Forging shops want robots to carry hot steel billets from heater to die, work now done by men with tongs.
We need a long-reach pneumatic parallel gripper for these robots, about 300 a year.

1. Carry 3 kg of steel at 1,200 °C, four times a minute, with the arm accelerating at 10 m/s². Allow for scaled surfaces, friction 0.2.
2. Take bars and flats 15 to 25 mm thick, and upright round billets 38 to 45 mm across, without a changeover.
3. Press with at least 430 N from each side at 6 bar.
4. Hold the work at least 330 mm ahead of the wrist's face. With the jaws open, the front 225 mm must pass an opening 140 mm wide and 50 mm high.
5. Weigh no more than 4.5 kg, and put no more than 20 N m on the wrist at rest with the payload.
6. Bolt without an adapter to a wrist of ISO 9409-1-100-6-M8: six M8 on a 100 mm circle, 63 mm recess, 8 mm pin.
7. Run on 4 to 8 bar through two 8 mm hoses. The arm carries a 5/3 valve, closed in its centre position. Closing takes half a second at most, adjustable at the gripper.
8. Keep hold of the 3 kg if a hose fails with the arm at rest.
9. Report open and closed to the robot's 24 V inputs, through three-pin M8 sockets. A failed sensor must be replaceable with the gripper on the robot.
10. Live with falling scale, and need greasing no more than weekly. Parts that touch the billet must be replaceable in the cell.
11. Cost no more than €900 to build.
12. We are a robot-tooling maker with CNC machining, sheet-metal work and assembly. Foundries, moulders, extruders, forges, grinders, heat treaters and platers are within reach.

# The design

The first number is the grip. Lifting 3 kg while accelerating upward takes 3 × (9.8 + 10) = 59 N. At friction 0.2 that needs 149 N a finger, so the 430 N asked for leaves a margin of nearly three. The hard part is delivering it 330 mm out, through a 50 mm gap, beside steel at 1,200 °C.

**Reach without long fingers**

The obvious layout is a short gripper with long fingers. A jaw loaded far ahead of its guide tips, and the tipping forces cause friction. With 45 mm of guide, worn grease (0.25) and fingers 225 mm long, 830 N at the jaw leaves about 830 / (1 + 2 × 0.25 × 225/45) = 240 N at the tip. That fails. Putting the cylinder in the head fails too: a barrel 64 mm high won't pass the opening, and its seals would sit beside the billet.

So the cylinder stays on the wrist, and a slim tube carries a small head forward. A 12 mm rod inside the tube works the jaws. The cylinder's weight stays near the flange, which helps the wrist moment. The fingers are only 66 mm long.

One pair of flat faces covering 15 to 45 mm would need about 17 mm of travel a jaw. I step the fingers instead. The tips stand 29 mm apart when open, the throat behind them 50 mm, and 8.2 mm of travel a jaw serves both.

**Getting 430 N to the tips**

Bell cranks could turn the rod's pull sideways, but they add pins and pivots in falling scale, and the jaws would still need a guide. A wedge with two T-shaped hooks opens and closes both jaws with one moving piece and keeps them centred.

Its ramps lie at 25°. A stroke of 17.5 mm × tan 25° gives the 8.2 mm. At 15° the stroke would be 30 mm, too much for a 54 mm barrel. At 35° the force at the jaw drops by about 30%, and the tips miss 430 N.

The bore is 50 mm. Air on the rod side pulls with 1,850 mm² × 0.6 MPa = 1,110 N. A spring adds at least 230 N. Each ramp then gives 670 / tan(25° + 14°) = 830 N with worn grease, and guide friction takes nearly half. I rate each tip at 430 N, to be confirmed on a load cell. A 40 mm bore would pull with only 690 N and give about 290 N.

The spring sits ahead of the piston and shuts the jaws. It gives 460 N open and 230 N shut. At 4 bar the piston pushes with 785 N, so the jaws still open. Gripping puts the long rod in tension. At 8 bar plus spring, 1,940 N on the wedge's M6 screw is 97 MPa. Its preload must stay above that load at every grip, and is still to be worked out.

Each jaw runs on three trapezoid ribs above and three below. Play is 0.1 mm a side, and a jaw 300 K hotter than the head uses a third of it.

**Where the heat stops**

The tube is tempered stainless 420, 25 mm outside and 16 mm inside, with 98 mm exposed. It conducts 24 W/m K × 290 mm² / 98 mm = 0.07 W/K, or about 10 W with the head at 200 °C and the cylinder at 60 °C. The C45 rod inside adds 50 W/m K × 113 mm² / 180 mm = 0.03 W/K, or 4 W. An aluminium tube would pass some seven times as much as the steel one. All rubber is fluororubber and stays at the cylinder. The rod's front bush is bronze with graphite.

The fingers are stainless 316. Even at the 1,400 N that 8 bar and fresh grease could give, their bending stress stays below 20 MPa. A copper pad meets the billet between them. Shims under the fingers cover the gaps beside the centre plate and sweep its face, and two 6 mm drains let fines fall out. Two nipples under the head feed hot-service paste to ribs and ramps with the jaws shut.

**Making 300 a year for €900**

The cost aim rules out casting tools for the head at this volume. It is milled from tempered 42CrMo4, with a straight guide that a broach can pull through. The barrel is the exception: its six undercut sensor slots are slow to mill, and an extrusion gives them along the whole bar. The 6063 profile is sawn, bored, honed and hard anodised. Flange, nose and port block are 6061, which keeps the rear light.

The wedge is case-hardened and ground, and the jaws are hardened stainless 420 with ground ribs. Shims and the cable clip are laser-cut. Bushes, seals, sleeves, switches and flow controls are bought.

**Air, signals, assembly and service**

Two G1/8 meter-out elbows on the port block take the 8 mm hoses and set the speed. The front one is bought with a pilot-operated check valve and a hand vent, and keeps the closing air in the cylinder if its hose fails. Its pilot is fed from the opening hose, through a plug-in tee and a 4 mm hose that come in the box and are fitted with the other hoses. Pointed straight back, a hose would run 50 mm above the axis and meet the wrist's 125 mm rim. The elbows swivel, so they are turned sideways once the gripper is on the wrist. Two magnetic switches drop into the barrel's slots through windows. Their moulded leads end in M8 plugs in a clip beside them, so a switch comes out without disturbing the cylinder.

The tube is clamped into the nose first, then the head onto the tube; a dowel clocks each end. Wedge and jaws slide in sideways as one group. The rod enters from the rear and is screwed to the wedge from the front. Spring, piston, barrel and flange follow, then switches and air fittings, and finally cover, pad, shims and fingers. A finger comes off with two screws and returns to its centring sleeves.

**Check against the brief**

- Payload: met by calculation for flats gripped near their centre of mass, not yet shown for round bars and billets. At 4 bar each finger still gives about 320 N, so friction holds 128 N against 59 N. The tips resist turning by friction alone, about 1.5 N m on a flat at 6 bar and 1.1 N m at 4 bar. With the arm accelerating fully, a 3 kg flat must be gripped within about 20 mm of its centre of mass at 6 bar and 15 mm at 4 bar, and a round bar closer still. Further out it can swing and fall, so a fixed stop at the heater has to be a condition of use, which the buyer hasn't yet accepted. It lets the robot grip each piece at half its length, with bars and flats lying across the fingers. Along them, a long piece would meet the pad first. How well round bars and billets resist has to be measured.
- Heat and duty: to be tested, especially head temperature and the pad during long contact. Copper melts at 1,085 °C, so the longest safe contact has to be worked out before release.
- Work sizes: met. The tips close from 29 to 12.7 mm, the throat from 50 to 33.7 mm.
- Grip of 430 N: to be tested. It depends on the grease; run dry, I expect about 270 N. If the load cell shows too little with worn paste, the bore must grow.
- Reach: met against 330 mm, with 368 mm to the middle of the tips, and 332 mm to the centre of a 38 mm billet against the pad.
- Opening: met. The front is 124 mm wide and 43.5 mm high over the nipples, against 140 and 50 mm.
- Mass: met on estimate, 3.43 to 3.78 kg against 4.5, to be weighed.
- Wrist moment: about 18 N m against 20, 10.8 of it from the payload. Met on the same estimate, with a margin of only a tenth. The balance point has to be measured too, and the fingers lightened if the sum comes out over.
- Wrist: met, with four of the six bolts, the recess and the pin. At full acceleration 36 N m / (2 × 50 mm) is 360 N a bolt, little for an M8.
- Air: 4 to 8 bar and the hose size are met. Closing takes 17.5 / 60 = 0.3 s at the intended piston speed, to be tested.
- Hose failure: to be tested, and the weakest point. With fresh paste the spring alone gives about 180 N a finger on a 15 mm flat. With worn paste I expect about 82 N, which holds 33 N against a weight of 29 N, and only if the piece is gripped almost at its centre of mass. Weekly greasing is therefore a safety matter. It can't be the only one, so the check valve at the front port keeps the air in. The arm's valve must stay in its closing position while work is held, as its closed centre can trap air that keeps the check valve open. The buyer still has to confirm this switching. At 4 bar that leaves 128 N of hold against 29 N; how long the seals keep it has to be tested.
- Signals: met for open and fully shut. With work held, neither switch should be on; a 25 mm flat stops the piston only 4.3 mm from open, and a 15 mm one 2.5 mm from shut, so that is to be tested. Sensor change: met, as an 18 mm switch leaves by a 23 mm window.
- Scale and weekly greasing: provided for, life to be tested. Replaceable contact parts: met, with two screws a finger and one in the pad.
- Cost: not costed, so the €900 isn't shown; parts and assembly must be priced first. The extruded barrel, the absence of casting tools and the bought fittings serve it.

design.py (build123d, millimetres) builds the pieces and their assembly, and ends with product, the parts list, where each made piece names the folder of its shop programs. Its other words: bodies: what moves as one, the first standing still; joins: how the copies of a body hold; joints: a tree, each at 0 in the pose drawn; flexible: thin and springy; stops: copies that meet at the end of a range; loops: pins that close a linkage; springs: their two ends; cables: drawn only; order: each copy with the way it comes from, and how far; show: about six seconds of the product at work; stands: false if it is held, hung or bolted down; mounted: what a wall, door or bench holds; along: threaded on before the wire is fixed; part_of: the larger machine; yearly: how many are made in a year; spec: the ratings, loads, sizes and flows of such a product; drives: what moves each axis; tools: tool points with their payload. Part 1 of 2:

FILE: design.py
"""Long-reach pneumatic parallel gripper for hot forging billets.

A double-acting cylinder at the cool end pulls a wedge hook through a slim tube; the wedge draws two ribbed jaws shut.
A spring ahead of the piston keeps the grip when the air is lost.
Pieces are drawn with Z forward along the tool, Y toward the air ports and X toward the near jaw.
A station is a distance ahead of the mounting face. The jaws stand fully open.
"""

from math import cos, pi, radians, sin, sqrt, tan

from build123d import *


# Threads: (diameter, pitch)
M2_5, M3, M4, M5, M6, M8 = (2.5, 0.45), (3, 0.5), (4, 0.7), (5, 0.8), (6, 1), (8, 1.25)
PORT_THREAD = (9.73, 0.907)  # G1/8, ISO 228
NOSE_THREAD = (32, 1.5)
NECK_THREAD = (18, 1)
TAP_DRILL = {M2_5: 2.05, M3: 2.5, M4: 3.3, M5: 4.2, M6: 5, PORT_THREAD: 8.8, NOSE_THREAD: 30.5, NECK_THREAD: 17}
CLEARANCE_HOLE = {M2_5: 2.9, M3: 3.4, M4: 4.5, M5: 5.5, M6: 6.6}
COUNTERBORE = {M3: 6, M4: 7.5, M5: 9.2, M6: 11}
SAFETY_WASHER = {M5: (5.3, 9, 0.6), M6: (6.4, 10, 0.7)}  # serrated, drawn flat: bore, outside, thickness
COUNTERSINK = 2.24  # head of ISO 10642, in thread diameters
EDGE = 0.5  # chamfer on outer edges
LEAD, SMALL_LEAD = 0.5, 0.3  # lead-ins on bores and shaft ends

# Drive
BORE = 50
STROKE = 17.5
RAMP_ANGLE = 25  # wedge ramps to the rod
RAMP = tan(radians(RAMP_ANGLE))
JAW_TRAVEL = STROKE * RAMP
RATED_BAR, PEAK_BAR = 6, 8
GRIP_N, PEAK_GRIP_N = 430, 1400  # at each finger's tip: at rated pressure with worn paste (friction 0.25), and at peak pressure with fresh paste (0.08)

# Closing spring: 460 N with the jaws open and 230 N with them shut; 3 bar (590 N) still opens them
SPRING_D, SPRING_WIRE, SPRING_COILS, SPRING_FREE = 36, 4, 6, 76
SPRING_ROOM_D, SPRING_BOSS_D, SPRING_SEAT_Z, PISTON_WEB = 37.5, 24.5, 21.5, 7.5  # its pockets in nose and piston

# Barrel
BODY_W, BODY_H, BODY_R, BARREL_L = 70, 64, 4.5, 54
SLOT_D, SLOT_MOUTH, SLOT_SINK = 4.2, 2.6, 2.8  # C-slot for 4 mm round cylinder switches
SIDE_SLOT_Y, TOP_SLOT_X = 5, 17.8
FACET_Y, FACET_DEPTH = 11.5, 0.5  # the flank leans in toward its upper slot
FRONT_TIE_X, FRONT_TIE_Y = 30, 24  # cap screws
REAR_TIE_X, REAR_TIE_Y, TIE_TAP_REAR, TIE_TAP_FRONT = 27, 23, 15.5, 11
DOWEL_X, DOWEL_Y, KNOCK_OUT_D = 29.5, 10, 2.5  # the front dowel's knock-out hole opens in the far side of the flare
DOWEL_D, DOWEL_L, DOWEL_HOLE, DOWEL_DRILL = 3, 10, 5.5, 6.5
DOWEL_PRESS_D, DOWEL_SLIP_D = 2.98, 3.02  # tight in one piece and free in the other
FITTINGS_Z = (11, 45)  # from the barrel's rear end
PORT_D, PORT_SEAT_D, PORT_SHIFT = 3, 9, 2.5  # each port lies so far outboard of its fitting
MOUTH_D, MOUTH_RAMP_ANGLE = 52, 20  # the ports open in the bore's wider mouths, so that the piston seal goes in clear of them
REAR_MOUTH_L, FRONT_MOUTH_L = 10, 8  # each ends with its port, so that the seal stays in the honed bore when the bumpers give
CORD, GLAND_DEPTH, GLAND_W = 1.5, 1.15, 2  # static O-rings and their grooves
SPIGOT_D, SPIGOT_L, SPIGOT_LEAD, SPIGOT_GLAND, SEAL_LEAD_ANGLE = MOUTH_D - 0.1, 6, 1, 1.8, 30
BUMPER_D, BUMPER_BORE, BUMPER_T, BUMPER_SEAT = 47, 39, 3, 1.5
BUMPER_PLAY, BUMPER_GAP = 0.2, 4  # the gap lets air onto the whole piston while it rests on the bumper

# Flange: it bolts straight to a wrist of ISO 9409-1-100-6-M8, by four of its six bolts, its recess and its pin
FLANGE_W, FLANGE_T, FLANGE_R = 100, 13, 9
WRIST_CIRCLE, MOUNT_ANGLE, MOUNT_D = 100, 30, 9
PILOT_D, PILOT_L, PILOT_FLATS, PILOT_HOLLOW_D, PILOT_HOLLOW_L = 63, 3, 54, 46, 6  # h7
PIN_D, PIN_DEPTH = 8, 8  # H7
LUG_L, LUG_ROOT_W, LUG_TIP_W, LUG_R = 7, 26, 10, 6.5  # the wall round the pin's hole, on the far end
NUT_ROOM_D, NUT_ROOM_Z = 22, 9.5
FLANGE_SCREW_SEAT = 6.5

# Port block
BLOCK_L, BLOCK_W, BLOCK_H, BLOCK_LAND = 53, 33, 10, 1
BLOCK_FLANK_ANGLE, BLOCK_FRONT_ANGLE = 30, 8
BLOCK_SCREW_X, BLOCK_SCREW_SEAT, BLOCK_TAP, BLOCK_DRILL = 7, 5, 5.8, 6.6
PORT_TAP, PORT_DRILL = 7, 8.4
FRONT_ELBOW_SWIVEL = -20  # lets its hose pass the rear fitting
BANJO_D, BANJO_H, STEM_D, STEM_THREAD_L = 13.4, 9.5, 10, 5.5
STEM_FOOT_D, STEM_SEAT_D, STEM_SEAT_DEPTH, STEM_CORD = 13, 12.2, 0.8, 1  # the ring that seals a flow control
HOSE_D, INLET_D, INLET_Z, INLET_L = 8, 14.5, 8.5, 14.5
AIRWAY_D, AIRWAY_Z = 3, 6.5
STEM_TOP, KNOB_D, KNOB_H, KNOB_TOP = 14, 7, 5.5, 24
GUIDE_RING_T = 1.3
NEEDLE_THREAD, NEEDLE_L, GUIDE_SEAT_D, GUIDE_SEAT_L, COLLET_D = (4, 0.5), 4, 12, 3, 10
CHECK_D, CHECK_H, CHECK_TOP, CHECK_INLET_L = 16, 32, 40, 19  # the front fitting, which keeps the closing air in
PILOT_HOSE_D, PILOT_HOSE_Z, PILOT_SOCKET_D, PILOT_SOCKET_L = 4, 24, 10, 15
VENT_BUTTON_D, VENT_BUTTON_H = 6, 3

# Nose
NOSE_L, NOSE_D = 49, 39
FLARE_Z, FLARE_R, FLARE_ANGLE = 40, 27.5, 80  # the flare leaves the round at FLARE_Z, and ends as a cone
NOSE_SCREW_SEAT = 7
ROD_BUSH_D, ROD_BUSH_L, ROD_BUSH_RIM_D, ROD_BUSH_RIM_T = 18, 12, 24, 3
BUSH_PRESS = 0.04  # bushes are sold so much over their H7 seats
ROD_SEAL_L, ROD_SEAL_Z, ROD_HOLE_D = 4.5, 11, 13
VENT_D, VENT_Z = 2.5, 27.5
TUBE_SEAT_Z, NOSE_RELIEF_Z, NOSE_RELIEF_L, NOSE_RELIEF_D = 30.5, 36, 2.5, 32.4  # the thread runs out into the relief
NOSE_LOCK_Z = 43.5
NOSE_LOCK_L, NOSE_LOCK_TIP_D, NOSE_LOCK_TIP_L = 3, 2.5, 0.5  # a brass tip bears on the collar's thread

# Piston, and its rod in one piece from stud to wedge
PISTON_D, PISTON_BORE, PISTON_L = 49.6, 8.1, 19.5
PISTON_CAP_D, PISTON_CAP_BORE, PISTON_CAP_T = 47, 8.3, 2
MAGNET_D, MAGNET_BORE, MAGNET_T = 46, 36, 4
BAND_Z, BAND_W, BAND_T = 5.5, 4, 1.5  # wear ring
SEAL_Z, SEAL_W, SEAL_ROOT_D, SEAL_CORD = 11, 4, 44.9, 3
ROD_D, ROD_PLAY, ROD_TAP = 12, 0.06, 12
STUD_L, STUD_THREAD_L = 21, 10
NUT_AF, NUT_H, WASHER_BORE, WASHER_D, WASHER_T = 13, 6.8, 8.4, 16, 1.6  # M8

# Tube: the collar clamps its foot on the nose's seat, and a hollow screw draws the head onto its shoulder; a dowel in a keyway clocks each end
TUBE_D, TUBE_END = 25, 225
TUBE_BORE, FOOT_D, FOOT_L, FOOT_PLAY, SHOULDER_R = 16, 30, 7.5, 0.03, 0.8
KEYWAY_L, KEYWAY_R, FOOT_KEY_Y = 6, 1.3, -11.5
NECK_PILOT_D, NECK_PLAY, TUBE_TAP, TUBE_END_GAP = 21.5, 0.08, 14, 0.5  # the tap goes three pitches past the screw
TUBE_FLAT, TUBE_FLAT_L = 10.5, 5  # seats of the neck's lock screws
COLLAR_GAP, COLLAR_L, COLLAR_BOSS_D, COLLAR_BOSS_L = 0.5, 8, 29, 2.5
COLLAR_PLAY, COLLAR_RELIEF = 0.1, 2.5
NOTCHES, NOTCH_W, NOTCH_DEPTH = 3, 7, 2.5
ARC_R, ARC_W, ARC_DEPTH, ARC_ANGLE = 16.5, 3, 3, 72
NECK_D, RING_L = 26, 9
HOLLOW_HEAD_D, HOLLOW_HEAD_L, HOLLOW_L, HOLLOW_RELIEF = 21.2, 4.5, 14.5, 2
HOLLOW_SLOT_W, HOLLOW_SLOT_DEPTH = 4, 2  # a cross slot for a straight tubular driver
NECK_BUSH_D, NECK_BUSH_L, NECK_BUSH_LIP = 14, 15, 1  # in the hollow screw

# Head, measured from its back face
NECK_L, NECK_FLARE_L, NECK_FLARE_R = 35, 31, 44
HEAD_W, HEAD_L, HEAD_T, FIN_H = 108, 42, 38, 2.5
HEAD_TOP = HEAD_T / 2 + FIN_H
BACK_W, BACK_STEP, BACK_R, HEAD_R = 82, 4, 2, 4
BROW, BROW_W, BROW_FADE = 3.5, 72, 14  # the chamfer along the fins' front ends, and the angle at which it runs out
FIN_SLOTS_X, FIN_SLOT_W, FIN_SLOT_Z, FIN_SLOT_Y, FIN_SLOT_R = (17.5, 33.5), 7.5, 5.5, 16.5, 3.2
TRAY_W, TRAY_Z, TRAY_Y, TRAY_R = 17, 7, 19.5, 3.5
DIMPLE_W, DIMPLE_L, DIMPLE_Y, DIMPLE_Z, DIMPLE_R = 12, 15, 12.5, -18, 2
SCALLOP_D, SCALLOP_X, SCALLOP_Z = 9, 18.5, -4
NECK_LOCK_Z, NECK_LOCK_L = -32.5, 2.5
NECK_WALL_Z, NECK_WALL_T, NECK_HOLE_D = -6, 3, 18.2  # the hollow screw's seat and pilot
NECK_KEY_Z, NECK_KEY_Y = -8.5, -9.2  # the dowel's tip stops clear of that screw
WEDGE_ROOM_W, WEDGE_ROOM_H, WEDGE_ROOM_Z, WEDGE_ROOM_R = 64, 17, 2, 6.5
DRAIN_D, DRAIN_X, DRAIN_Z = 6, 23, 6  # fines and spent paste fall out of the wedge's room

# Paste: with the jaws shut, as they rest without air, a nipple under each feeds its pocket across the ribs, and through drillings the upper pocket and the ramp
PASTE_X, PASTE_W, PASTE_Z, PASTE_L, PASTE_DEPTH, PASTE_HOLE_D = 45, 4, 15, 24, 0.5, 3
NIPPLE_AF, NIPPLE_H, NIPPLE_THREAD_L, NIPPLE_TAP = 6, 3, 3.5, 4.6
NIPPLE_DRILL, NIPPLE_WAY_D = 5.7, 2  # only a narrow way goes on through the land between two grooves of the guide

# Guide: three trapezoid ribs on each side of a jaw, the rearmost running out to its back; no plating lies in it
JAW_T, GUIDE_Z = 22, 11
GUIDE_PLAY = 0.1  # a side: a jaw 300 K above the head takes up a third of it
RIB_Z, RIB_PITCH, RIB_W, RIB_H, RIB_ANGLE, RIB_TIP_GAP = 5.5, 8.5, 4.5, 2.7, 15, 0.2
RIB_END_ANGLE = 30  # the ribs' outer ends slope down, to shed scale
GUIDE_FLOOR_GAP = 0.2
RELIEF_D, RELIEF_DEPTH, RELIEF_OFFSET = 1.5, 0.2, 0.5  # run-out for the grinding wheel at each rib's root

# Wedge hook: 1 mm or more to spare at each end of the stroke, for the bumpers' give
WEDGE_L, WEDGE_T, WEDGE_WEB, WEDGE_TIP, WEDGE_W, WEDGE_Z = 16, 15, 8, 18, 49, 21
HOOK_T, HOOK_GROOVE, HOOK_PLAY, HOOK_GAP, LIP_T = 4.5, 4.8, 0.1, 0.2, 4.4  # square to the ramp
HOOK_LEAD_Z, HOOK_LEAD_ANGLE = 1, 55  # leads each hook into its T-slot
WEDGE_SCREW_SEAT, HOOK_ROOT_R = 9, 0.5
TANG_W, TANG_L, TANG_PLAY, TANG_SLOT_DEPTH, TANG_LEAD = 10, 5, 0.2, 4, 1.2  # the rod's flats in this slot hold it against screw and nut

# Base jaw and finger, X from the tool's centre line
JAW_OUT, JAW_L, JAW_R = 62, 33.5, 3
JAW_IN, JAW_STEP_X, JAW_STEP_Z, JAW_STEP_R = 9.5, 30, 26.8, 0.6
WIPER_T, WIPER_IN, WIPER_GAP = 0.5, 20.3, 0.1  # its lip shuts the well beside the cover and sweeps the cover's face
FINGER_L, FINGER_KNEE, FINGER_IN, FINGER_TIP_OUT = 66, 17, 25, 30
GRIP_X, GRIP_Z, THROAT_Z, THROAT_R, FINGER_R = 14.5, 43, 38, 4.5, 1.2
FINGER_SCREWS_X = (35.5, 54.5)
FINGER_SCREW_SEAT, JAW_TAP = 14.5, 12
SLEEVE_D, SLEEVE_BORE, SLEEVE_L, SLEEVE_SEAT = 8, 5.4, 6, 3.1

# Centre cover and billet pad
COVER_W, COVER_TAB_W, COVER_H, COVER_R = 42, 27, 34, 2.5
COVER_T, COVER_TAB_T, COVER_PLAY, COVER_NOOK_R, COVER_TAP = 4, 2.5, 0.1, 2, 4.4
COVER_SCREW_X, COVER_SCREW_Y = 10, 13.7
PAD_W, PAD_H, PAD_R, PAD_T, PAD_RING_D, PAD_RING_DEPTH = 23, 24, 7.5, 3, 13, 0.3
PAD_SEAT = 1

# Cylinder switches on the far side, each with a moulded lead and plug; the plugs snap into a clip
SWITCH_D, SWITCH_L, SWITCH_SCREW_Z, SWITCH_SHIFT, LEAD_D = 4, 18, 15, 0.12, 2
SWITCH_SCREW_L, SWITCH_SCREW_RISE = 4, 0.15  # the rim of its tip bears on the slot's round floor
WINDOW_W, WINDOW_L, WINDOWS_Z = 4.6, 23, (9.5, 32.5)  # where a switch drops into its slot from outside
PLUG_THREAD_D, PLUG_THREAD_L, PLUG_D, PLUG_WAIST_D, PLUG_WAIST_Z, PLUG_L = 8, 7, 10, 9, 18, 28
CLIP_Z, CLIP_T, CLIP_FOOT_W, CLIP_ARCH, CLIP_SCREW_SEAT = 45, 8, 7, 4, 7
CLIP_OUT, CLIP_Y, CLIP_WALL, CLIP_MOUTH = 10, 13.5, 1.5, 8.2

# Stations
BARREL_AT = FLANGE_T
NOSE_AT = BARREL_AT + BARREL_L
BUMPER_AT = NOSE_AT - SPIGOT_L - (BUMPER_T - BUMPER_SEAT)
PISTON_AT = BUMPER_AT - PISTON_L
SPRING_AT = PISTON_AT + PISTON_WEB
ROD_AT = SPRING_AT + WASHER_T
TUBE_AT = NOSE_AT + TUBE_SEAT_Z
COLLAR_AT = NOSE_AT + NOSE_L + COLLAR_GAP
HEAD_AT = TUBE_END + RING_L + NECK_L
HOLLOW_AT = HEAD_AT + NECK_WALL_Z + NECK_WALL_T
WEDGE_AT = HEAD_AT + WEDGE_Z
JAW_AT = HEAD_AT + GUIDE_Z
WIPER_AT = JAW_AT + JAW_L
FINGER_AT = WIPER_AT + WIPER_T
COVER_AT = HEAD_AT + HEAD_L - COVER_T
PAD_AT = COVER_AT + COVER_T - PAD_SEAT
SPRING_L = NOSE_AT + SPRING_SEAT_Z - SPRING_AT
ROD_L = WEDGE_AT + TANG_SLOT_DEPTH - ROD_AT
TUBE_L = TUBE_END - TUBE_AT
BLOCK_Z = BARREL_L - BLOCK_L
BLOCK_SCREW_Z = sum(FITTINGS_Z) / 2
PORTS_Z = (FITTINGS_Z[0] - PORT_SHIFT, FITTINGS_Z[1] + PORT_SHIFT)
SIDE_SLOT_X = BODY_W / 2 - SLOT_SINK

# Patterns
CORNERS = ((1, 1), (-1, 1), (-1, -1), (1, -1))
FRONT_TIES = [(sx * FRONT_TIE_X, sy * FRONT_TIE_Y) for sx, sy in CORNERS]
REAR_TIES = [(sx * REAR_TIE_X, sy * REAR_TIE_Y) for sx, sy in CORNERS]
MOUNTS = [(sx * WRIST_CIRCLE / 2 * cos(radians(MOUNT_ANGLE)), sy * WRIST_CIRCLE / 2 * sin(radians(MOUNT_ANGLE))) for sx, sy in CORNERS]
WINDOWS = list(zip((SIDE_SLOT_Y, -SIDE_SLOT_Y), WINDOWS_Z))
COVER_SCREWS = [(sx * COVER_SCREW_X, sy * COVER_SCREW_Y) for sx, sy in CORNERS]
FIN_SLOTS = sorted(side * x for side in (1, -1) for x in FIN_SLOTS_X)
NOTCH_ANGLES = [90 + k * 360 / NOTCHES for k in range(NOTCHES)]
ARC_STARTS = [a + 180 / NOTCHES - ARC_ANGLE / 2 for a in NOTCH_ANGLES]
C_SLOTS = [  # centre, and the way that the mouth opens
    *[(side * SIDE_SLOT_X, y, 90 - side * 90) for side in (1, -1) for y in (SIDE_SLOT_Y, -SIDE_SLOT_Y)],
    *[(side * TOP_SLOT_X, BODY_H / 2 - SLOT_SINK, 90) for side in (1, -1)],
]

UP = (Align.CENTER, Align.CENTER, Align.MIN)
DOWN = (Align.CENTER, Align.CENTER, Align.MAX)
BACKWARD, UPWARD, DOWNWARD, NEAR, FAR = Rot(180, 0, 0), Rot(-90, 0, 0), Rot(90, 0, 0), Rot(0, 90, 0), Rot(0, -90, 0)


# ---------------------------------------------------------------- sketches and holes

def outline(corners, plane=Plane.XY):
    """A sketch from its corners as (u, v), or (u, v, radius) where they are rounded."""
    with BuildSketch(plane) as sketch:
        Polygon(*[corner[:2] for corner in corners], align=None)
        for u, v, radius in [corner for corner in corners if len(corner) == 3]:
            fillet(sketch.vertices().sort_by_distance((u, v, 0))[0], radius)
    return sketch.sketch


def half_section(profile):
    """The sketch to revolve about Z, from its corners as (diameter, z), or (diameter, z, radius) where they are rounded."""
    return outline([(d / 2, *rest) for d, *rest in profile], Plane.XZ)


def mirrored(half):
    """The whole outline, from the corners of its half on the side of +u."""
    return [*half, *[(-corner[0], *corner[1:]) for corner in reversed(half)]]


def drilled(d, depth, lead=0):
    """A hole below each current location, with a lead-in at its mouth."""
    Cylinder(d / 2, depth, align=DOWN, mode=Mode.SUBTRACT)
    if lead:
        Cone(d / 2, d / 2 + lead, lead, align=DOWN, mode=Mode.SUBTRACT)


def drill_depth(thread, depth):
    return depth + 3 * thread[1]


def tapped(thread, depth, core_depth=None):
    """A blind tapped hole below each current location."""
    drilled(thread[0], depth)
    drilled(TAP_DRILL[thread], core_depth or drill_depth(thread, depth))


def dowel_hole(d):
    """Drilled, then reamed short of the drill's depth."""
    drilled(d, DOWEL_HOLE, SMALL_LEAD)
    drilled(DOWEL_D - 0.2, DOWEL_DRILL)


def countersunk(thread, depth):
    drilled(CLEARANCE_HOLE[thread], depth, (COUNTERSINK * thread[0] - CLEARANCE_HOLE[thread]) / 2)


def root_d(thread):
    """A diameter just under an outside thread's root, for its chamfer and relief."""
    return round(thread[0] - 1.4 * thread[1], 1)


def groove(d, root, z, width):
    """The corners of an outside groove that begins at z."""
    return [(d, z), (root, z), (root, z + width), (d, z + width)]


# ---------------------------------------------------------------- cylinder

GLAND_D = MOUTH_D - 2 * GLAND_DEPTH
SPIGOT_TIP_D = SPIGOT_D - SPIGOT_LEAD
FLANGE_TOP = FLANGE_T + SPIGOT_L
FLANGE_GLAND_Z = FLANGE_TOP - SPIGOT_GLAND - GLAND_W
NOSE_GLAND_Z = -SPIGOT_L + SPIGOT_GLAND
FLANGE_OUTSIDE = [(SPIGOT_D, FLANGE_T), (SPIGOT_D, FLANGE_TOP - SPIGOT_LEAD), (SPIGOT_TIP_D, FLANGE_TOP)]
FLANGE_INSIDE = [(BUMPER_D + 2 * LEAD, FLANGE_TOP), (BUMPER_D, FLANGE_TOP - LEAD), (BUMPER_D, FLANGE_TOP - BUMPER_SEAT),
                 (NUT_ROOM_D, FLANGE_TOP - BUMPER_SEAT), (NUT_ROOM_D, NUT_ROOM_Z)]
FLANGE_HALF = [(FLANGE_W / 2, BODY_H / 2, FLANGE_R), (-FLANGE_W / 2, BODY_H / 2, FLANGE_R), (-FLANGE_W / 2, LUG_ROOT_W / 2, LUG_R), (-FLANGE_W / 2 - LUG_L, LUG_TIP_W / 2, LUG_R)]
FLANGE_PLAN = [*FLANGE_HALF, *[(x, -y, radius) for x, y, radius in reversed(FLANGE_HALF)]]


def make_flange():
    with BuildPart() as flange:
        extrude(outline(FLANGE_PLAN), FLANGE_T, dir=(0, 0, 1))
        chamfer(flange.edges().filter_by(Plane.XY), EDGE)
        revolve(half_section([(0, -PILOT_L), (PILOT_D - 2 * LEAD, -PILOT_L), (PILOT_D, LEAD - PILOT_L), (PILOT_D, 0), (0, 0)]), Axis.Z)
        with GridLocations(0, PILOT_FLATS + PILOT_D, 1, 2):
            Box(PILOT_D, PILOT_D, PILOT_L, align=DOWN, mode=Mode.SUBTRACT)
        revolve(half_section([(0, FLANGE_T), *FLANGE_OUTSIDE, (0, FLANGE_TOP)]), Axis.Z)
        revolve(half_section(groove(MOUTH_D, GLAND_D, FLANGE_GLAND_Z, GLAND_W)), Axis.Z, mode=Mode.SUBTRACT)
        revolve(half_section([(0, FLANGE_TOP), *FLANGE_INSIDE, (0, NUT_ROOM_Z)]), Axis.Z, mode=Mode.SUBTRACT)
        with Locations(*[Pos(x, y, FLANGE_T) for x, y in MOUNTS]):
            drilled(MOUNT_D, FLANGE_T, SMALL_LEAD)
        with Locations(*[Pos(x, y, -PILOT_L) * BACKWARD for x, y in REAR_TIES]):
            CounterBoreHole(CLEARANCE_HOLE[M6] / 2, COUNTERBORE[M6] / 2, PILOT_L + FLANGE_SCREW_SEAT, PILOT_L + FLANGE_T)
        with Locations(Pos(0, 0, -PILOT_L) * BACKWARD):
            drilled(PILOT_HOLLOW_D, PILOT_HOLLOW_L)
        with Locations(Pos(-WRIST_CIRCLE / 2, 0) * BACKWARD):
            drilled(PIN_D, PIN_DEPTH, LEAD)
            drilled(PIN_D - 0.2, PIN_DEPTH + 1)
        with Locations((DOWEL_X, DOWEL_Y, FLANGE_T)):
            dowel_hole(DOWEL_SLIP_D)
    return flange.part


def barrel_mouth(length):
    """The corners of one mouth and its ramp, from the barrel's end inward."""
    return [(MOUTH_D + 2 * SPIGOT_LEAD * tan(radians(SEAL_LEAD_ANGLE)), 0), (MOUTH_D, SPIGOT_LEAD), (MOUTH_D, length),
            (BORE, length + (MOUTH_D - BORE) / 2 / tan(radians(MOUTH_RAMP_ANGLE)))]


REAR_MOUTH = barrel_mouth(REAR_MOUTH_L)
BARREL_INSIDE = [*[(d, BARREL_L - z) for d, z in barrel_mouth(FRONT_MOUTH_L)], *REAR_MOUTH[::-1]]


def barrel_section():
    """The outside of the extruded profile, with its six switch slots."""
    with BuildSketch() as section:
        RectangleRounded(BODY_W, BODY_H, BODY_R)
        for side in (1, -1):
            face = side * BODY_W / 2
            Polygon((face, FACET_Y), (face - side * FACET_DEPTH, SIDE_SLOT_Y + SLOT_MOUTH / 2), (face, SIDE_SLOT_Y + SLOT_MOUTH / 2), align=None, mode=Mode.SUBTRACT)
        with Locations(*[Location((x, y), angle) for x, y, angle in C_SLOTS]):
            Circle(SLOT_D / 2, mode=Mode.SUBTRACT)
            Rectangle(SLOT_SINK, SLOT_MOUTH, align=(Align.MIN, Align.CENTER), mode=Mode.SUBTRACT)
    return section.sketch


def make_barrel():
    with BuildPart() as barrel:
        with BuildSketch():
            RectangleRounded(BODY_W, BODY_H, BODY_R)
        extrude(amount=BARREL_L)
        chamfer(barrel.edges().filter_by(Plane.XY), EDGE)
        extrude(barrel_section(), BARREL_L, dir=(0, 0, 1), mode=Mode.INTERSECT)
        revolve(half_section([(0, BARREL_L), *BARREL_INSIDE, (0, 0)]), Axis.Z, mode=Mode.SUBTRACT)
        with Locations(*[Pos(x, y) * BACKWARD for x, y in REAR_TIES]):
            tapped(M6, TIE_TAP_REAR)
        with Locations(*[(x, y, BARREL_L) for x, y in FRONT_TIES]):
            tapped(M4, TIE_TAP_FRONT)
        with Locations(Pos(DOWEL_X, DOWEL_Y) * BACKWARD, Pos(-DOWEL_X, DOWEL_Y, BARREL_L)):
            dowel_hole(DOWEL_PRESS_D)
        with Locations(*[Pos(0, BODY_H / 2, z) * UPWARD for z in PORTS_Z]):
            CounterBoreHole(PORT_D / 2, PORT_SEAT_D / 2, GLAND_DEPTH, BODY_H / 2)
        with Locations(*[Pos(x, BODY_H / 2, BLOCK_SCREW_Z) * UPWARD for x in (BLOCK_SCREW_X, -BLOCK_SCREW_X)]):
            tapped(M3, BLOCK_TAP, BLOCK_DRILL)
        with Locations(Pos(-BODY_W / 2, 0, CLIP_Z) * FAR):
            tapped(M3, BLOCK_TAP, BLOCK_DRILL)
        with BuildSketch(Plane.YZ.offset(-BODY_W / 2)):
            with Locations(*WINDOWS):
                RectangleRounded(WINDOW_W, WINDOW_L, SLOT_D / 2)
        extrude(amount=SLOT_SINK, mode=Mode.SUBTRACT)
    return barrel.part


BLOCK_TOP_W = BLOCK_W - 2 * (BLOCK_H - BLOCK_LAND) * tan(radians(BLOCK_FLANK_ANGLE))
BLOCK_TOP_L = BLOCK_L - BLOCK_H * tan(radians(BLOCK_FRONT_ANGLE))


def make_port_block():
    with BuildPart() as block:
        extrude(outline(mirrored([(BLOCK_W / 2, 0), (BLOCK_W / 2, BLOCK_LAND), (BLOCK_TOP_W / 2, BLOCK_H)])), BLOCK_L, dir=(0, 0, 1))
        extrude(outline([(0, BLOCK_L), (BLOCK_H, BLOCK_TOP_L), (BLOCK_H, BLOCK_L)], Plane.YZ), BLOCK_W, both=True, mode=Mode.SUBTRACT)
        with Locations(*[Pos(0, BLOCK_H, z - BLOCK_Z) * UPWARD for z in FITTINGS_Z]):
            tapped(PORT_THREAD, PORT_TAP, PORT_DRILL)
            drilled(STEM_SEAT_D, STEM_SEAT_DEPTH)
        with Locations(*[Pos(0, BLOCK_H, z - BLOCK_Z) * UPWARD for z in PORTS_Z]):
            drilled(PORT_D, BLOCK_H)
        with Locations(*[Pos(x, BLOCK_H, BLOCK_SCREW_Z - BLOCK_Z) * UPWARD for x in (BLOCK_SCREW_X, -BLOCK_SCREW_X)]):
            CounterBoreHole(CLEARANCE_HOLE[M3] / 2, COUNTERBORE[M3] / 2, BLOCK_H - BLOCK_SCREW_SEAT, BLOCK_H)
    return block.part


FLARE_END = (NOSE_D + 2 * FLARE_R * (1 - cos(radians(FLARE_ANGLE))), FLARE_Z - FLARE_R * sin(radians(FLARE_ANGLE)))
FLARE_RIM = (FLANGE_W, FLARE_END[1] - (FLANGE_W - FLARE_END[0]) / 2 / tan(radians(FLARE_ANGLE)))
NOSE_REAR_OUTSIDE = [(SPIGOT_TIP_D, -SPIGOT_L), (SPIGOT_D, SPIGOT_LEAD - SPIGOT_L), (SPIGOT_D, 0)]
BUSH_RIM_Z = ROD_BUSH_RIM_T - SPIGOT_L
NOSE_REAR_INSIDE = [
    (BUMPER_D + 2 * LEAD, -SPIGOT_L), (BUMPER_D, LEAD - SPIGOT_L), (BUMPER_D, BUMPER_SEAT - SPIGOT_L),
    (SPRING_ROOM_D + 2 * LEAD, BUMPER_SEAT - SPIGOT_L), (SPRING_ROOM_D, BUMPER_SEAT + LEAD - SPIGOT_L), (SPRING_ROOM_D, BUSH_RIM_Z),
    (ROD_BUSH_D + 2 * LEAD, BUSH_RIM_Z), (ROD_BUSH_D, BUSH_RIM_Z + LEAD), (ROD_BUSH_D, ROD_SEAL_Z), (ROD_HOLE_D, ROD_SEAL_Z)]
NOSE_THREAD_Z = NOSE_RELIEF_Z + NOSE_RELIEF_L
NOSE_FOOT_SEAT = [(TAP_DRILL[NOSE_THREAD], NOSE_RELIEF_Z), (FOOT_D, NOSE_RELIEF_Z - LEAD), (FOOT_D, TUBE_SEAT_Z), (ROD_HOLE_D + 2 * LEAD, TUBE_SEAT_Z), (ROD_HOLE_D, TUBE_SEAT_Z - LEAD)]


def make_nose():
    with BuildPart() as nose:
        with BuildSketch():
            RectangleRounded(BODY_W, BODY_H, BODY_R)
        extrude(amount=NOSE_L)
        chamfer(nose.edges().group_by(Axis.Z)[0], EDGE)
        with BuildSketch(Plane.XZ):
            with BuildLine():
                arc_end, rim = (FLARE_END[0] / 2, FLARE_END[1]), (FLARE_RIM[0] / 2, FLARE_RIM[1])
                Polyline(arc_end, rim, (rim[0], 0), (0, 0), (0, NOSE_L), (NOSE_D / 2 - EDGE, NOSE_L), (NOSE_D / 2, NOSE_L - EDGE), (NOSE_D / 2, FLARE_Z))
                TangentArc((NOSE_D / 2, FLARE_Z), arc_end, tangent=(0, -1))
            make_face()
        revolve(axis=Axis.Z, mode=Mode.INTERSECT)
        revolve(half_section([(0, -SPIGOT_L), *NOSE_REAR_OUTSIDE, (0, 0)]), Axis.Z)
        revolve(half_section(groove(MOUTH_D, GLAND_D, NOSE_GLAND_Z, GLAND_W)), Axis.Z, mode=Mode.SUBTRACT)
        revolve(half_section([(0, -SPIGOT_L), *NOSE_REAR_INSIDE, *NOSE_FOOT_SEAT[::-1], (0, NOSE_RELIEF_Z)]), Axis.Z, mode=Mode.SUBTRACT)
        revolve(half_section(groove(SPRING_ROOM_D, SPRING_BOSS_D, BUSH_RIM_Z, SPRING_SEAT_Z - BUSH_RIM_Z)), Axis.Z, mode=Mode.SUBTRACT)
        revolve(half_section(groove(NOSE_RELIEF_D, 0, NOSE_RELIEF_Z, NOSE_RELIEF_L)), Axis.Z, mode=Mode.SUBTRACT)
        with Locations((0, 0, NOSE_L)):
            drilled(NOSE_THREAD[0], NOSE_L - NOSE_THREAD_Z)
        with Locations((0, FOOT_KEY_Y, TUBE_SEAT_Z)):
            dowel_hole(DOWEL_PRESS_D)
        with Locations(*[(x, y, NOSE_L) for x, y in FRONT_TIES]):
            CounterBoreHole(CLEARANCE_HOLE[M4] / 2, COUNTERBORE[M4] / 2, NOSE_L - NOSE_SCREW_SEAT, NOSE_L)
        with Locations(Pos(-DOWEL_X, DOWEL_Y) * BACKWARD):
            dowel_hole(DOWEL_SLIP_D)
            drilled(KNOCK_OUT_D, NOSE_L)
        with Locations(Pos(NOSE_D / 2, 0, NOSE_LOCK_Z) * NEAR, Pos(-NOSE_D / 2, 0, NOSE_LOCK_Z) * FAR):
            drilled(M4[0], NOSE_D / 2)
        with Locations(Pos(-BODY_W / 2, 0, VENT_Z) * FAR):
            drilled(VENT_D, BODY_W / 2)
    return nose.part


def make_bumper():
    with BuildPart() as bumper:
        with BuildSketch():
            Circle((BUMPER_D - BUMPER_PLAY) / 2)
            Circle(BUMPER_BORE / 2, mode=Mode.SUBTRACT)
            Rectangle(BUMPER_D, BUMPER_GAP, align=(Align.MIN, Align.CENTER), mode=Mode.SUBTRACT)
        extrude(amount=BUMPER_T)
    return bumper.part


def clip_outline():
    """A foot between the two slots, an arch over each lead, and two open jaws."""
    with BuildSketch() as sketch:
        Rectangle(CLIP_SCREW_SEAT, CLIP_FOOT_W, align=(Align.MAX, Align.CENTER))
        with Locations((-CLIP_ARCH, 0)):
            Rectangle(CLIP_SCREW_SEAT - CLIP_ARCH, 2 * CLIP_Y, align=(Align.MAX, Align.CENTER))
        with Locations((-CLIP_OUT, CLIP_Y), (-CLIP_OUT, -CLIP_Y)):
            Circle(PLUG_WAIST_D / 2 + CLIP_WALL)
            Circle(PLUG_WAIST_D / 2, mode=Mode.SUBTRACT)
            Rectangle(PLUG_D, CLIP_MOUTH, align=(Align.MAX, Align.CENTER), mode=Mode.SUBTRACT)
            with Locations((-PLUG_WAIST_D / 2 - CLIP_WALL, 0)):
                Circle(PLUG_D / 2, mode=Mode.SUBTRACT)
    return sketch.sketch


def make_plug_clip():
    with BuildPart() as clip:
        extrude(clip_outline(), CLIP_T, dir=(0, 0, 1))
        with Locations(Pos(-CLIP_SCREW_SEAT, 0, CLIP_T / 2) * FAR):
            drilled(CLEARANCE_HOLE[M3], CLIP_SCREW_SEAT)
    return clip.part


# ---------------------------------------------------------------- piston, spring and rod

STUD_D = M8[0]
MAGNET_SEAT = MAGNET_T + 0.1
BAND_ROOT_D = BORE - 2 * BAND_T - 0.05
STUD_GLAND_D = STUD_D + 2 * GLAND_DEPTH
PISTON_OUTSIDE = [(MAGNET_BORE - 0.1 - 2 * LEAD, 0), (MAGNET_BORE - 0.1, LEAD), (MAGNET_BORE - 0.1, MAGNET_SEAT), (PISTON_D, MAGNET_SEAT),
                  (PISTON_D, PISTON_L - LEAD), (PISTON_D - 2 * LEAD, PISTON_L)]
PISTON_INSIDE = [(STUD_GLAND_D + LEAD, 0), (STUD_GLAND_D, LEAD), (STUD_GLAND_D, GLAND_W), (PISTON_BORE, GLAND_W), (PISTON_BORE, PISTON_WEB - SMALL_LEAD),
                 (PISTON_BORE + 2 * SMALL_LEAD, PISTON_WEB), (SPRING_ROOM_D, PISTON_WEB), (SPRING_ROOM_D, PISTON_L - LEAD), (SPRING_ROOM_D + 2 * LEAD, PISTON_L)]
PISTON_GROOVES = [(BAND_ROOT_D, BAND_Z, BAND_W + 0.1), (SEAL_ROOT_D, SEAL_Z, SEAL_W)]


def make_piston():
    with BuildPart() as piston:
        revolve(half_section([*PISTON_OUTSIDE, *PISTON_INSIDE[::-1]]), Axis.Z)
        for root, z, width in PISTON_GROOVES:
            revolve(half_section(groove(BORE, root, z, width)), Axis.Z, mode=Mode.SUBTRACT)
    return piston.part


def make_piston_cap():
    with BuildPart() as cap:
        with BuildSketch():
            Circle(PISTON_CAP_D / 2)
            Circle(PISTON_CAP_BORE / 2, mode=Mode.SUBTRACT)
        extrude(amount=PISTON_CAP_T)
    return cap.part


def make_closing_spring():
    with BuildPart() as spring:
        Cylinder(SPRING_D / 2, SPRING_L, align=UP)
        Hole(SPRING_D / 2 - SPRING_WIRE)
    return spring.part


ROD_FIT_D = ROD_D - ROD_PLAY
PISTON_ROD_OUTSIDE = [(root_d(M8), -STUD_L), (STUD_D, 1 - STUD_L), (STUD_D, 0), (ROD_FIT_D - 1, 0), (ROD_FIT_D, 1.5),
                      (ROD_FIT_D, ROD_L - TANG_LEAD), (ROD_FIT_D - 2 * TANG_LEAD, ROD_L)]


def make_piston_rod():
    with BuildPart() as rod:
        revolve(half_section([(0, -STUD_L), *PISTON_ROD_OUTSIDE, (0, ROD_L)]), Axis.Z)
        with Locations(*[Pos(0, 0, ROD_L) * side * Pos(0, 0, TANG_W / 2) for side in (NEAR, FAR)]):
            Box(2 * TANG_L, ROD_D, ROD_D, align=UP, mode=Mode.SUBTRACT)
        with Locations((0, 0, ROD_L)):
            tapped(M6, ROD_TAP)
    return rod.part


# ---------------------------------------------------------------- tube

FOOT_FIT_D, NECK_FIT_D = FOOT_D - FOOT_PLAY, NECK_PILOT_D - NECK_PLAY
TUBE_TOP = HEAD_AT + NECK_WALL_Z - TUBE_END_GAP - TUBE_AT
TUBE_OUTSIDE = [(FOOT_FIT_D - 2 * LEAD, 0), (FOOT_FIT_D, LEAD), (FOOT_FIT_D, FOOT_L), (TUBE_D, FOOT_L, SHOULDER_R), (TUBE_D, TUBE_L),
                (NECK_FIT_D, TUBE_L, SHOULDER_R), (NECK_FIT_D, TUBE_TOP - LEAD), (NECK_FIT_D - 2 * LEAD, TUBE_TOP)]
TUBE_FLAT_Z = HEAD_AT + NECK_LOCK_Z - TUBE_AT
KEYWAY = mirrored([(DOWEL_SLIP_D / 2 + LEAD, 0), (DOWEL_SLIP_D / 2, LEAD), (DOWEL_SLIP_D / 2, KEYWAY_L, KEYWAY_R)])
KEYWAYS = [KEYWAY, [(-x, TUBE_TOP - z, *radius) for x, z, *radius in KEYWAY]]


def make_tube():
    with BuildPart() as tube:
        revolve(half_section([(TUBE_BORE + 2 * LEAD, 0), *TUBE_OUTSIDE, (TUBE_BORE, TUBE_TOP), (TUBE_BORE, LEAD)]), Axis.Z)
        with Locations((0, 0, TUBE_TOP)):
            tapped(NECK_THREAD, TUBE_TAP)
        for keyway in KEYWAYS:
            extrude(outline(keyway, Plane.XZ), FOOT_D, dir=(0, -1, 0), mode=Mode.SUBTRACT)
        with Locations(*[Pos(0, 0, TUBE_FLAT_Z) * side * Pos(0, 0, TUBE_FLAT) for side in (NEAR, FAR)]):
            Box(TUBE_FLAT_L, TUBE_D, TUBE_D, align=UP, mode=Mode.SUBTRACT)
    return tube.part


COLLAR_TOP, COLLAR_TIP = COLLAR_L + COLLAR_BOSS_L, TUBE_AT + FOOT_L - COLLAR_AT
COLLAR_BORE = TUBE_D + COLLAR_PLAY
COLLAR_OUTSIDE = [(root_d(NOSE_THREAD), COLLAR_TIP), (NOSE_THREAD[0], COLLAR_TIP + 1), (NOSE_THREAD[0], 0),
                  (NOSE_D - 2 * SMALL_LEAD, 0), (NOSE_D, SMALL_LEAD), (NOSE_D, COLLAR_L - EDGE), (NOSE_D - 2 * EDGE, COLLAR_L),
                  (COLLAR_BOSS_D, COLLAR_L), (COLLAR_BOSS_D, COLLAR_TOP - 2 * EDGE), (COLLAR_BOSS_D - 4 * EDGE, COLLAR_TOP)]
COLLAR_INSIDE = [(COLLAR_BORE + 2 * SHOULDER_R, COLLAR_TIP), (COLLAR_BORE, COLLAR_TIP + SHOULDER_R), (COLLAR_BORE, COLLAR_TOP)]


def make_collar():
    with BuildPart() as collar:
        revolve(half_section([*COLLAR_OUTSIDE, *COLLAR_INSIDE[::-1]]), Axis.Z)
        revolve(half_section(groove(NOSE_THREAD[0], root_d(NOSE_THREAD), -COLLAR_RELIEF, COLLAR_RELIEF)), Axis.Z, mode=Mode.SUBTRACT)
        with BuildSketch():
            with PolarLocations(NOSE_D / 2, NOTCHES, NOTCH_ANGLES[0]):
                Rectangle(2 * NOTCH_DEPTH, NOTCH_W)
        extrude(amount=COLLAR_L, mode=Mode.SUBTRACT)
        with BuildSketch(Plane.XY.offset(COLLAR_L)):
            for start in ARC_STARTS:
                SlotArc(Edge.make_circle(ARC_R, start_angle=start, end_angle=start + ARC_ANGLE), ARC_W)
        extrude(amount=ARC_DEPTH, dir=(0, 0, -1), mode=Mode.SUBTRACT)
    return collar.part


RING_OUTSIDE = [(NECK_D - 2 * SMALL_LEAD, 0), (NECK_D, SMALL_LEAD), (NECK_D, RING_L - SMALL_LEAD), (NECK_D - 2 * SMALL_LEAD, RING_L)]
RING_INSIDE = [(NECK_PILOT_D + 2 * SHOULDER_R, 0), (NECK_PILOT_D, SHOULDER_R), (NECK_PILOT_D, RING_L - SMALL_LEAD), (NECK_PILOT_D + 2 * SMALL_LEAD, RING_L)]


def make_neck_ring():
    with BuildPart() as ring:
        revolve(half_section([*RING_OUTSIDE, *RING_INSIDE[::-1]]), Axis.Z)
    return ring.part


HOLLOW_FIT_D = NECK_HOLE_D - NECK_PLAY
HOLLOW_THREAD_Z = -NECK_WALL_T - HOLLOW_RELIEF
NECK_BUSH_Z = NECK_BUSH_LIP - HOLLOW_L
HOLLOW_OUTSIDE = [(root_d(NECK_THREAD), -HOLLOW_L), (NECK_THREAD[0], 0.7 - HOLLOW_L), (NECK_THREAD[0], -NECK_WALL_T), (HOLLOW_FIT_D, -NECK_WALL_T), (HOLLOW_FIT_D, 0),
                  (HOLLOW_HEAD_D, 0), (HOLLOW_HEAD_D, HOLLOW_HEAD_L - SMALL_LEAD), (HOLLOW_HEAD_D - 2 * SMALL_LEAD, HOLLOW_HEAD_L)]
HOLLOW_INSIDE = [(NECK_BUSH_D + 2 * LEAD, HOLLOW_HEAD_L), (NECK_BUSH_D, HOLLOW_HEAD_L - LEAD), (NECK_BUSH_D, NECK_BUSH_Z), (ROD_HOLE_D, NECK_BUSH_Z), (ROD_HOLE_D, -HOLLOW_L)]


def make_hollow_screw():
    with BuildPart() as screw:
        revolve(half_section([*HOLLOW_OUTSIDE, *HOLLOW_INSIDE]), Axis.Z)
        revolve(half_section(groove(NECK_HOLE_D, root_d(NECK_THREAD), HOLLOW_THREAD_Z, HOLLOW_RELIEF)), Axis.Z, mode=Mode.SUBTRACT)
        with Locations(*[Pos(0, 0, HOLLOW_HEAD_L) * Rot(0, 0, angle) for angle in (0, 90)]):
            Box(2 * HOLLOW_HEAD_D, HOLLOW_SLOT_W, HOLLOW_SLOT_DEPTH, align=DOWN, mode=Mode.SUBTRACT)
    return screw.part


# ---------------------------------------------------------------- head

NECK_ROOT_D = NECK_D + 2 * (NECK_FLARE_R - sqrt(NECK_FLARE_R**2 - NECK_FLARE_L**2))
HOLLOW_SEAT_Z = NECK_WALL_Z + NECK_WALL_T
NECK_INSIDE = [(NECK_PILOT_D + 2 * SMALL_LEAD, -NECK_L), (NECK_PILOT_D, SMALL_LEAD - NECK_L), (NECK_PILOT_D, NECK_WALL_Z), (NECK_HOLE_D, NECK_WALL_Z), (NECK_HOLE_D, HOLLOW_SEAT_Z)]
HEAD_PLAN = mirrored([(BACK_W / 2, 0, BACK_R), (BACK_W / 2, BACK_STEP), (HEAD_W / 2, BACK_STEP, HEAD_R), (HEAD_W / 2, HEAD_L)])
BROW_RUN_OUT = (HEAD_W - BROW_W) / 2 * tan(radians(BROW_FADE))
COVER_WING_H = JAW_T - 2 * COVER_PLAY
RIB_FLANK = tan(radians(RIB_ANGLE))
RIBS_Z = [RIB_Z + k * RIB_PITCH for k in range(3)]
NIPPLES = [(side * (PASTE_X - JAW_TRAVEL), GUIDE_Z + RIBS_Z[1] + RIB_PITCH / 2) for side in (1, -1)]
DRAINS = [(side * DRAIN_X, DRAIN_Z) for side in (1, -1)]


def guide_section(play, height, back, front):
    """The section of a jaw or of its channel, as (y, z) from the jaw's back."""
    root, tip, half = JAW_T / 2 - play, JAW_T / 2 + height, []
    for z in RIBS_Z:
        wide = RIB_W / 2 - play
        narrow = wide - (tip - root) * RIB_FLANK
        half += [(root, z - wide), (tip, z - narrow), (tip, z + narrow), (root, z + wide)]
    return mirrored([(tip, back), *half[2:], (root, front)])


CHANNEL = guide_section(0, RIB_H + RIB_TIP_GAP, -GUIDE_FLOOR_GAP, HEAD_L - GUIDE_Z)
JAW_SECTION = guide_section(GUIDE_PLAY, RIB_H, 0, JAW_L)


def cover_plan(play):
    """The cross-shaped outline of the cover, or of its seat."""
    tab_x, tab_y, wing_y = COVER_TAB_W / 2 + play, COVER_H / 2 + play, COVER_WING_H / 2 + play
    quarter = [(COVER_W / 2, wing_y), (tab_x, wing_y, COVER_NOOK_R - play), (tab_x, tab_y, COVER_R + play)]
    return mirrored([*[(x, -y, *radius) for x, y, *radius in reversed(quarter)], *quarter])


def brow_edge(rise):
    """The plan of what the front chamfer takes away, so far above its foot."""
    return mirrored([(BROW_W / 2, HEAD_L - rise), (HEAD_W / 2, HEAD_L - rise + BROW_RUN_OUT), (HEAD_W / 2, 2 * HEAD_L)])


def dimple_room():
    with BuildPart() as room:
        with BuildSketch(Plane.XZ.offset(-DIMPLE_Y)):
            with Locations((0, DIMPLE_Z)):
                SlotOverall(DIMPLE_L, DIMPLE_W, rotation=90)
        extrude(amount=-HEAD_TOP)
        fillet(room.edges().group_by(Axis.Y)[0], DIMPLE_R)
    return room.part


def channel_mouth(side, lead):
    """The channel's outline at one end of the head, widened by lead."""
    with BuildSketch(Plane.YZ.offset(side * (HEAD_W / 2 - LEAD + lead))) as mouth:
        Polygon(*[(y, GUIDE_Z + z) for y, z in CHANNEL], align=None)
        if lead:
            offset(amount=lead, kind=Kind.INTERSECTION)
    return mouth.sketch

def make_head():
    dimple = dimple_room()
    with BuildPart() as head:
        extrude(outline(HEAD_PLAN, Plane.XZ), HEAD_T, both=True)
        with BuildSketch(Plane.XZ):
            with BuildLine():
                Polyline((NECK_ROOT_D / 2, 0), (0, 0), (0, -NECK_L), (NECK_D / 2 - SMALL_LEAD, -NECK_L), (NECK_D / 2, SMALL_LEAD - NECK_L), (NECK_D / 2, -NECK_FLARE_L))
                TangentArc((NECK_D / 2, -NECK_FLARE_L), (NECK_ROOT_D / 2, 0), tangent=(0, 1))
            make_face()
        revolve(axis=Axis.Z)
        with Locations((0, FIN_H / 2, 0)):
            Box(2 * HEAD_W, HEAD_T + FIN_H, HEAD_W, mode=Mode.INTERSECT)
        # cooling fins
        loft([outline(brow_edge(rise), Plane.XZ.offset(BROW - HEAD_TOP - rise)) for rise in (0, 2 * BROW)], ruled=True, mode=Mode.SUBTRACT)
        with BuildSketch(Plane.XZ.offset(-FIN_SLOT_Y)):
            with Locations(*[(x, FIN_SLOT_Z) for x in FIN_SLOTS]):
                RectangleRounded(FIN_SLOT_W, HEAD_L, FIN_SLOT_R, align=(Align.CENTER, Align.MIN))
        extrude(amount=-HEAD_TOP, mode=Mode.SUBTRACT)
        with BuildSketch(Plane.XZ.offset(-TRAY_Y)):
            with Locations((0, TRAY_Z)):
                RectangleRounded(TRAY_W, HEAD_L, TRAY_R, align=(Align.CENTER, Align.MIN))
        extrude(amount=-HEAD_TOP, mode=Mode.SUBTRACT)
        # neck
        add(dimple, mode=Mode.SUBTRACT)
        with Locations((SCALLOP_X, 0, SCALLOP_Z), (-SCALLOP_X, 0, SCALLOP_Z)):
            drilled(SCALLOP_D, NECK_L)
        revolve(half_section([(0, -NECK_L), *NECK_INSIDE, (NECK_PILOT_D, HOLLOW_SEAT_Z), (NECK_PILOT_D, GUIDE_Z), (0, GUIDE_Z)]), Axis.Z, mode=Mode.SUBTRACT)
        with Locations(Pos(0, -HEAD_T / 2, NECK_KEY_Z) * DOWNWARD):
            drilled(DOWEL_PRESS_D, HEAD_T / 2, SMALL_LEAD)
        with Locations(Pos(NECK_D / 2, 0, NECK_LOCK_Z) * NEAR, Pos(-NECK_D / 2, 0, NECK_LOCK_Z) * FAR):
            drilled(M2_5[0], NECK_D / 2)
        # jaw guide, wedge room and cover seat
        extrude(outline([(y, GUIDE_Z + z) for y, z in CHANNEL], Plane.YZ), HEAD_W, both=True, mode=Mode.SUBTRACT)
        for side in (1, -1):
            loft([channel_mouth(side, lead) for lead in (0, LEAD)], ruled=True, mode=Mode.SUBTRACT)
        with BuildSketch(Plane.XY.offset(WEDGE_ROOM_Z)):
            RectangleRounded(WEDGE_ROOM_W, WEDGE_ROOM_H, WEDGE_ROOM_R)
        extrude(amount=HEAD_L, mode=Mode.SUBTRACT)
        extrude(outline(cover_plan(COVER_PLAY), Plane.XY.offset(HEAD_L)), COVER_TAB_T, dir=(0, 0, -1), mode=Mode.SUBTRACT)
        with Locations(*[(x, y, HEAD_L - COVER_TAB_T) for x, y in COVER_SCREWS]):
            tapped(M2_5, COVER_TAP)
        # underside
        with Locations(*[Pos(x, -HEAD_T / 2, z) * DOWNWARD for x, z in NIPPLES]):
            tapped(M4, NIPPLE_TAP, NIPPLE_DRILL)
            drilled(NIPPLE_WAY_D, HEAD_T / 2)
        with Locations(*[Pos(x, -HEAD_T / 2, z) * DOWNWARD for x, z in DRAINS]):
            drilled(DRAIN_D, HEAD_T / 2)
    return head.part


def ramp_x(z, inward=0):
    """X at z of a face that lies so far inside the wedge's outer ramp; z is measured from the wedge's back."""
    return WEDGE_TIP + (WEDGE_L - z) * RAMP - inward / cos(radians(RAMP_ANGLE))


def ramp_strip(outer, inner, shift):
    """The corners of a strip along the ramp, on a piece whose back lies so far behind the wedge's."""
    return [(ramp_x(z, inward), z + shift) for z, inward in ((-WEDGE_L, outer), (2 * WEDGE_L, outer), (2 * WEDGE_L, inner), (-WEDGE_L, inner))]


HOOK_FLOOR_Y = WEDGE_WEB / 2 - HOOK_ROOT_R
WEDGE_PLAN = mirrored([(WEDGE_W / 2, 0), (WEDGE_W / 2, (ramp_x(0) - WEDGE_W / 2) / RAMP), (WEDGE_TIP, WEDGE_L)])
HOOK_LEAD_Y = (WEDGE_WEB + HOOK_GAP) / 2
HOOK_LEAD = [(ramp_x(HOOK_LEAD_Z, HOOK_T) + run * tan(radians(HOOK_LEAD_ANGLE)), HOOK_LEAD_Z - run) for run in (-HOOK_LEAD_Z, 2 * HOOK_LEAD_Z)]
TANG_SLOT_W = TANG_W + TANG_PLAY


def hook_grooves(side):
    """The section of one hook's two grooves, square to its ramp."""
    with BuildSketch(Plane(Pos(side * ramp_x(0, HOOK_T + HOOK_GROOVE / 2), 0) * Rot(0, -side * RAMP_ANGLE, 0))) as section:
        with GridLocations(0, 2 * HOOK_FLOOR_Y + WEDGE_T, 1, 2):
            RectangleRounded(HOOK_GROOVE, WEDGE_T, HOOK_ROOT_R)
    return section.sketch


def make_wedge():
    with BuildPart() as wedge:
        extrude(outline(WEDGE_PLAN, Plane.XZ), WEDGE_T / 2, both=True)
        chamfer(wedge.edges().filter_by(Plane.XZ), LEAD)
        for side in (1, -1):
            extrude(hook_grooves(side), WEDGE_W, both=True, mode=Mode.SUBTRACT)
            lead = [(side * x, z) for x, z in (*HOOK_LEAD, (HOOK_LEAD[0][0], -HOOK_LEAD_Z))]
            for up in (1, -1):
                extrude(outline(lead, Plane.XZ.offset(-up * HOOK_LEAD_Y)), WEDGE_T, dir=(0, up, 0), mode=Mode.SUBTRACT)
        with Locations((0, 0, WEDGE_L)):
            CounterBoreHole(CLEARANCE_HOLE[M6] / 2, COUNTERBORE[M6] / 2, WEDGE_L - WEDGE_SCREW_SEAT, WEDGE_L)
        seat = wedge.edges().filter_by(GeomType.CIRCLE).filter_by_position(Axis.Z, WEDGE_SCREW_SEAT - EDGE, WEDGE_SCREW_SEAT + EDGE)
        fillet(seat.sort_by(SortBy.RADIUS)[-1], HOOK_ROOT_R)
        slot = mirrored([(TANG_SLOT_W / 2 + TANG_LEAD, 0), (TANG_SLOT_W / 2, TANG_LEAD), (TANG_SLOT_W / 2, TANG_SLOT_DEPTH, HOOK_ROOT_R)])
        extrude(outline(slot, Plane.XZ), WEDGE_T, both=True, mode=Mode.SUBTRACT)
    return wedge.part


JAW_LAG = WEDGE_Z - GUIDE_Z
JAW_FACE_Y = JAW_T / 2 - GUIDE_PLAY
FLANKS = [(z + way * (RIB_W / 2 - GUIDE_PLAY), way) for z in RIBS_Z for way in (-1, 1)][1:]  # z at the root, and the way that the flank faces
RIB_END_L = RIB_H / tan(radians(RIB_END_ANGLE))
LIP_BACK = HOOK_T + HOOK_PLAY
LIP_FACE = LIP_BACK + LIP_T
JAW_HEEL_X = ramp_x(-JAW_LAG, LIP_FACE)
JAW_PLAN = [(JAW_HEEL_X, 0), (JAW_OUT, 0, JAW_R), (JAW_OUT, JAW_L), (JAW_STEP_X, JAW_L, JAW_STEP_R), (JAW_STEP_X, JAW_STEP_Z),
            (JAW_IN, JAW_STEP_Z), (JAW_IN, (JAW_HEEL_X - JAW_IN) / RAMP)]


def make_base_jaw():
    with BuildPart() as jaw:
        extrude(outline(JAW_PLAN, Plane.XZ), JAW_T, both=True)
        extrude(outline(JAW_SECTION, Plane.YZ), 2 * JAW_OUT, both=True, mode=Mode.INTERSECT)
        with BuildSketch(Plane.YZ):
            with Locations(*[(side * (JAW_FACE_Y - RELIEF_DEPTH + RIB_H), z + way * RELIEF_OFFSET) for z, way in FLANKS for side in (1, -1)]):
                SlotOverall(2 * RIB_H, RELIEF_D)
        extrude(amount=JAW_OUT, mode=Mode.SUBTRACT)
        for side in (1, -1):
            rib_end = [(JAW_OUT, side * JAW_FACE_Y), (JAW_OUT, side * (JAW_FACE_Y + 2 * RIB_H)), (JAW_OUT - 2 * RIB_END_L, side * (JAW_FACE_Y + 2 * RIB_H))]
            extrude(outline(rib_end), JAW_L, dir=(0, 0, 1), mode=Mode.SUBTRACT)
        extrude(outline(ramp_strip(-HOOK_PLAY, LIP_BACK, JAW_LAG), Plane.XZ), WEDGE_T / 2 + HOOK_GAP, both=True, mode=Mode.SUBTRACT)
        extrude(outline(ramp_strip(0, LIP_FACE + 1, JAW_LAG), Plane.XZ), WEDGE_WEB / 2 + HOOK_GAP, both=True, mode=Mode.SUBTRACT)
        with Locations(*[(x, 0, JAW_L) for x in FINGER_SCREWS_X]):
            tapped(M5, JAW_TAP)
            drilled(SLEEVE_D, SLEEVE_SEAT, SMALL_LEAD)
        # paste pockets and their drillings
        for side in (1, -1):
            with BuildSketch(Plane.XZ.offset(side * (JAW_FACE_Y - PASTE_DEPTH))):
                with Locations((PASTE_X, PASTE_Z)):
                    SlotOverall(PASTE_L, PASTE_W, rotation=90)
            extrude(amount=side * JAW_T, mode=Mode.SUBTRACT)
        with Locations(Pos(PASTE_X, 0, RIBS_Z[1]) * UPWARD):
            Hole(PASTE_HOLE_D / 2)
        with Locations(Pos(PASTE_X, 0, RIBS_Z[1]) * Rot(0, 90 - RAMP_ANGLE, 0)):
            drilled(PASTE_HOLE_D, JAW_OUT)
    return jaw.part


WIPER_W, WIPER_HOLE_D = COVER_WING_H, SLEEVE_D + 0.2
WIPER_RISER_X = JAW_STEP_X - WIPER_GAP
WIPER_DROP = WIPER_AT - (COVER_AT + COVER_T + WIPER_GAP)


def make_wiper():
    """A joggled shim between jaw and finger, bent at a radius of one thickness."""
    t, x, z = WIPER_T, WIPER_RISER_X, -WIPER_DROP
    with BuildPart() as wiper:
        section = [(JAW_OUT, 0), (JAW_OUT, t), (x - t, t, 2 * t), (x - t, z + t, t), (WIPER_IN, z + t), (WIPER_IN, z), (x, z, 2 * t), (x, 0, t)]
        extrude(outline(section, Plane.XZ), WIPER_W / 2, both=True)
        with Locations(*[(screw_x, 0, t) for screw_x in FINGER_SCREWS_X]):
            drilled(WIPER_HOLE_D, t)
    return wiper.part


FINGER_PLAN = [(FINGER_IN, 0), (JAW_OUT, 0), (JAW_OUT, FINGER_KNEE, THROAT_R), (FINGER_TIP_OUT, FINGER_L, FINGER_R), (GRIP_X, FINGER_L, FINGER_R),
               (GRIP_X, GRIP_Z, FINGER_R), (FINGER_IN, THROAT_Z, THROAT_R)]
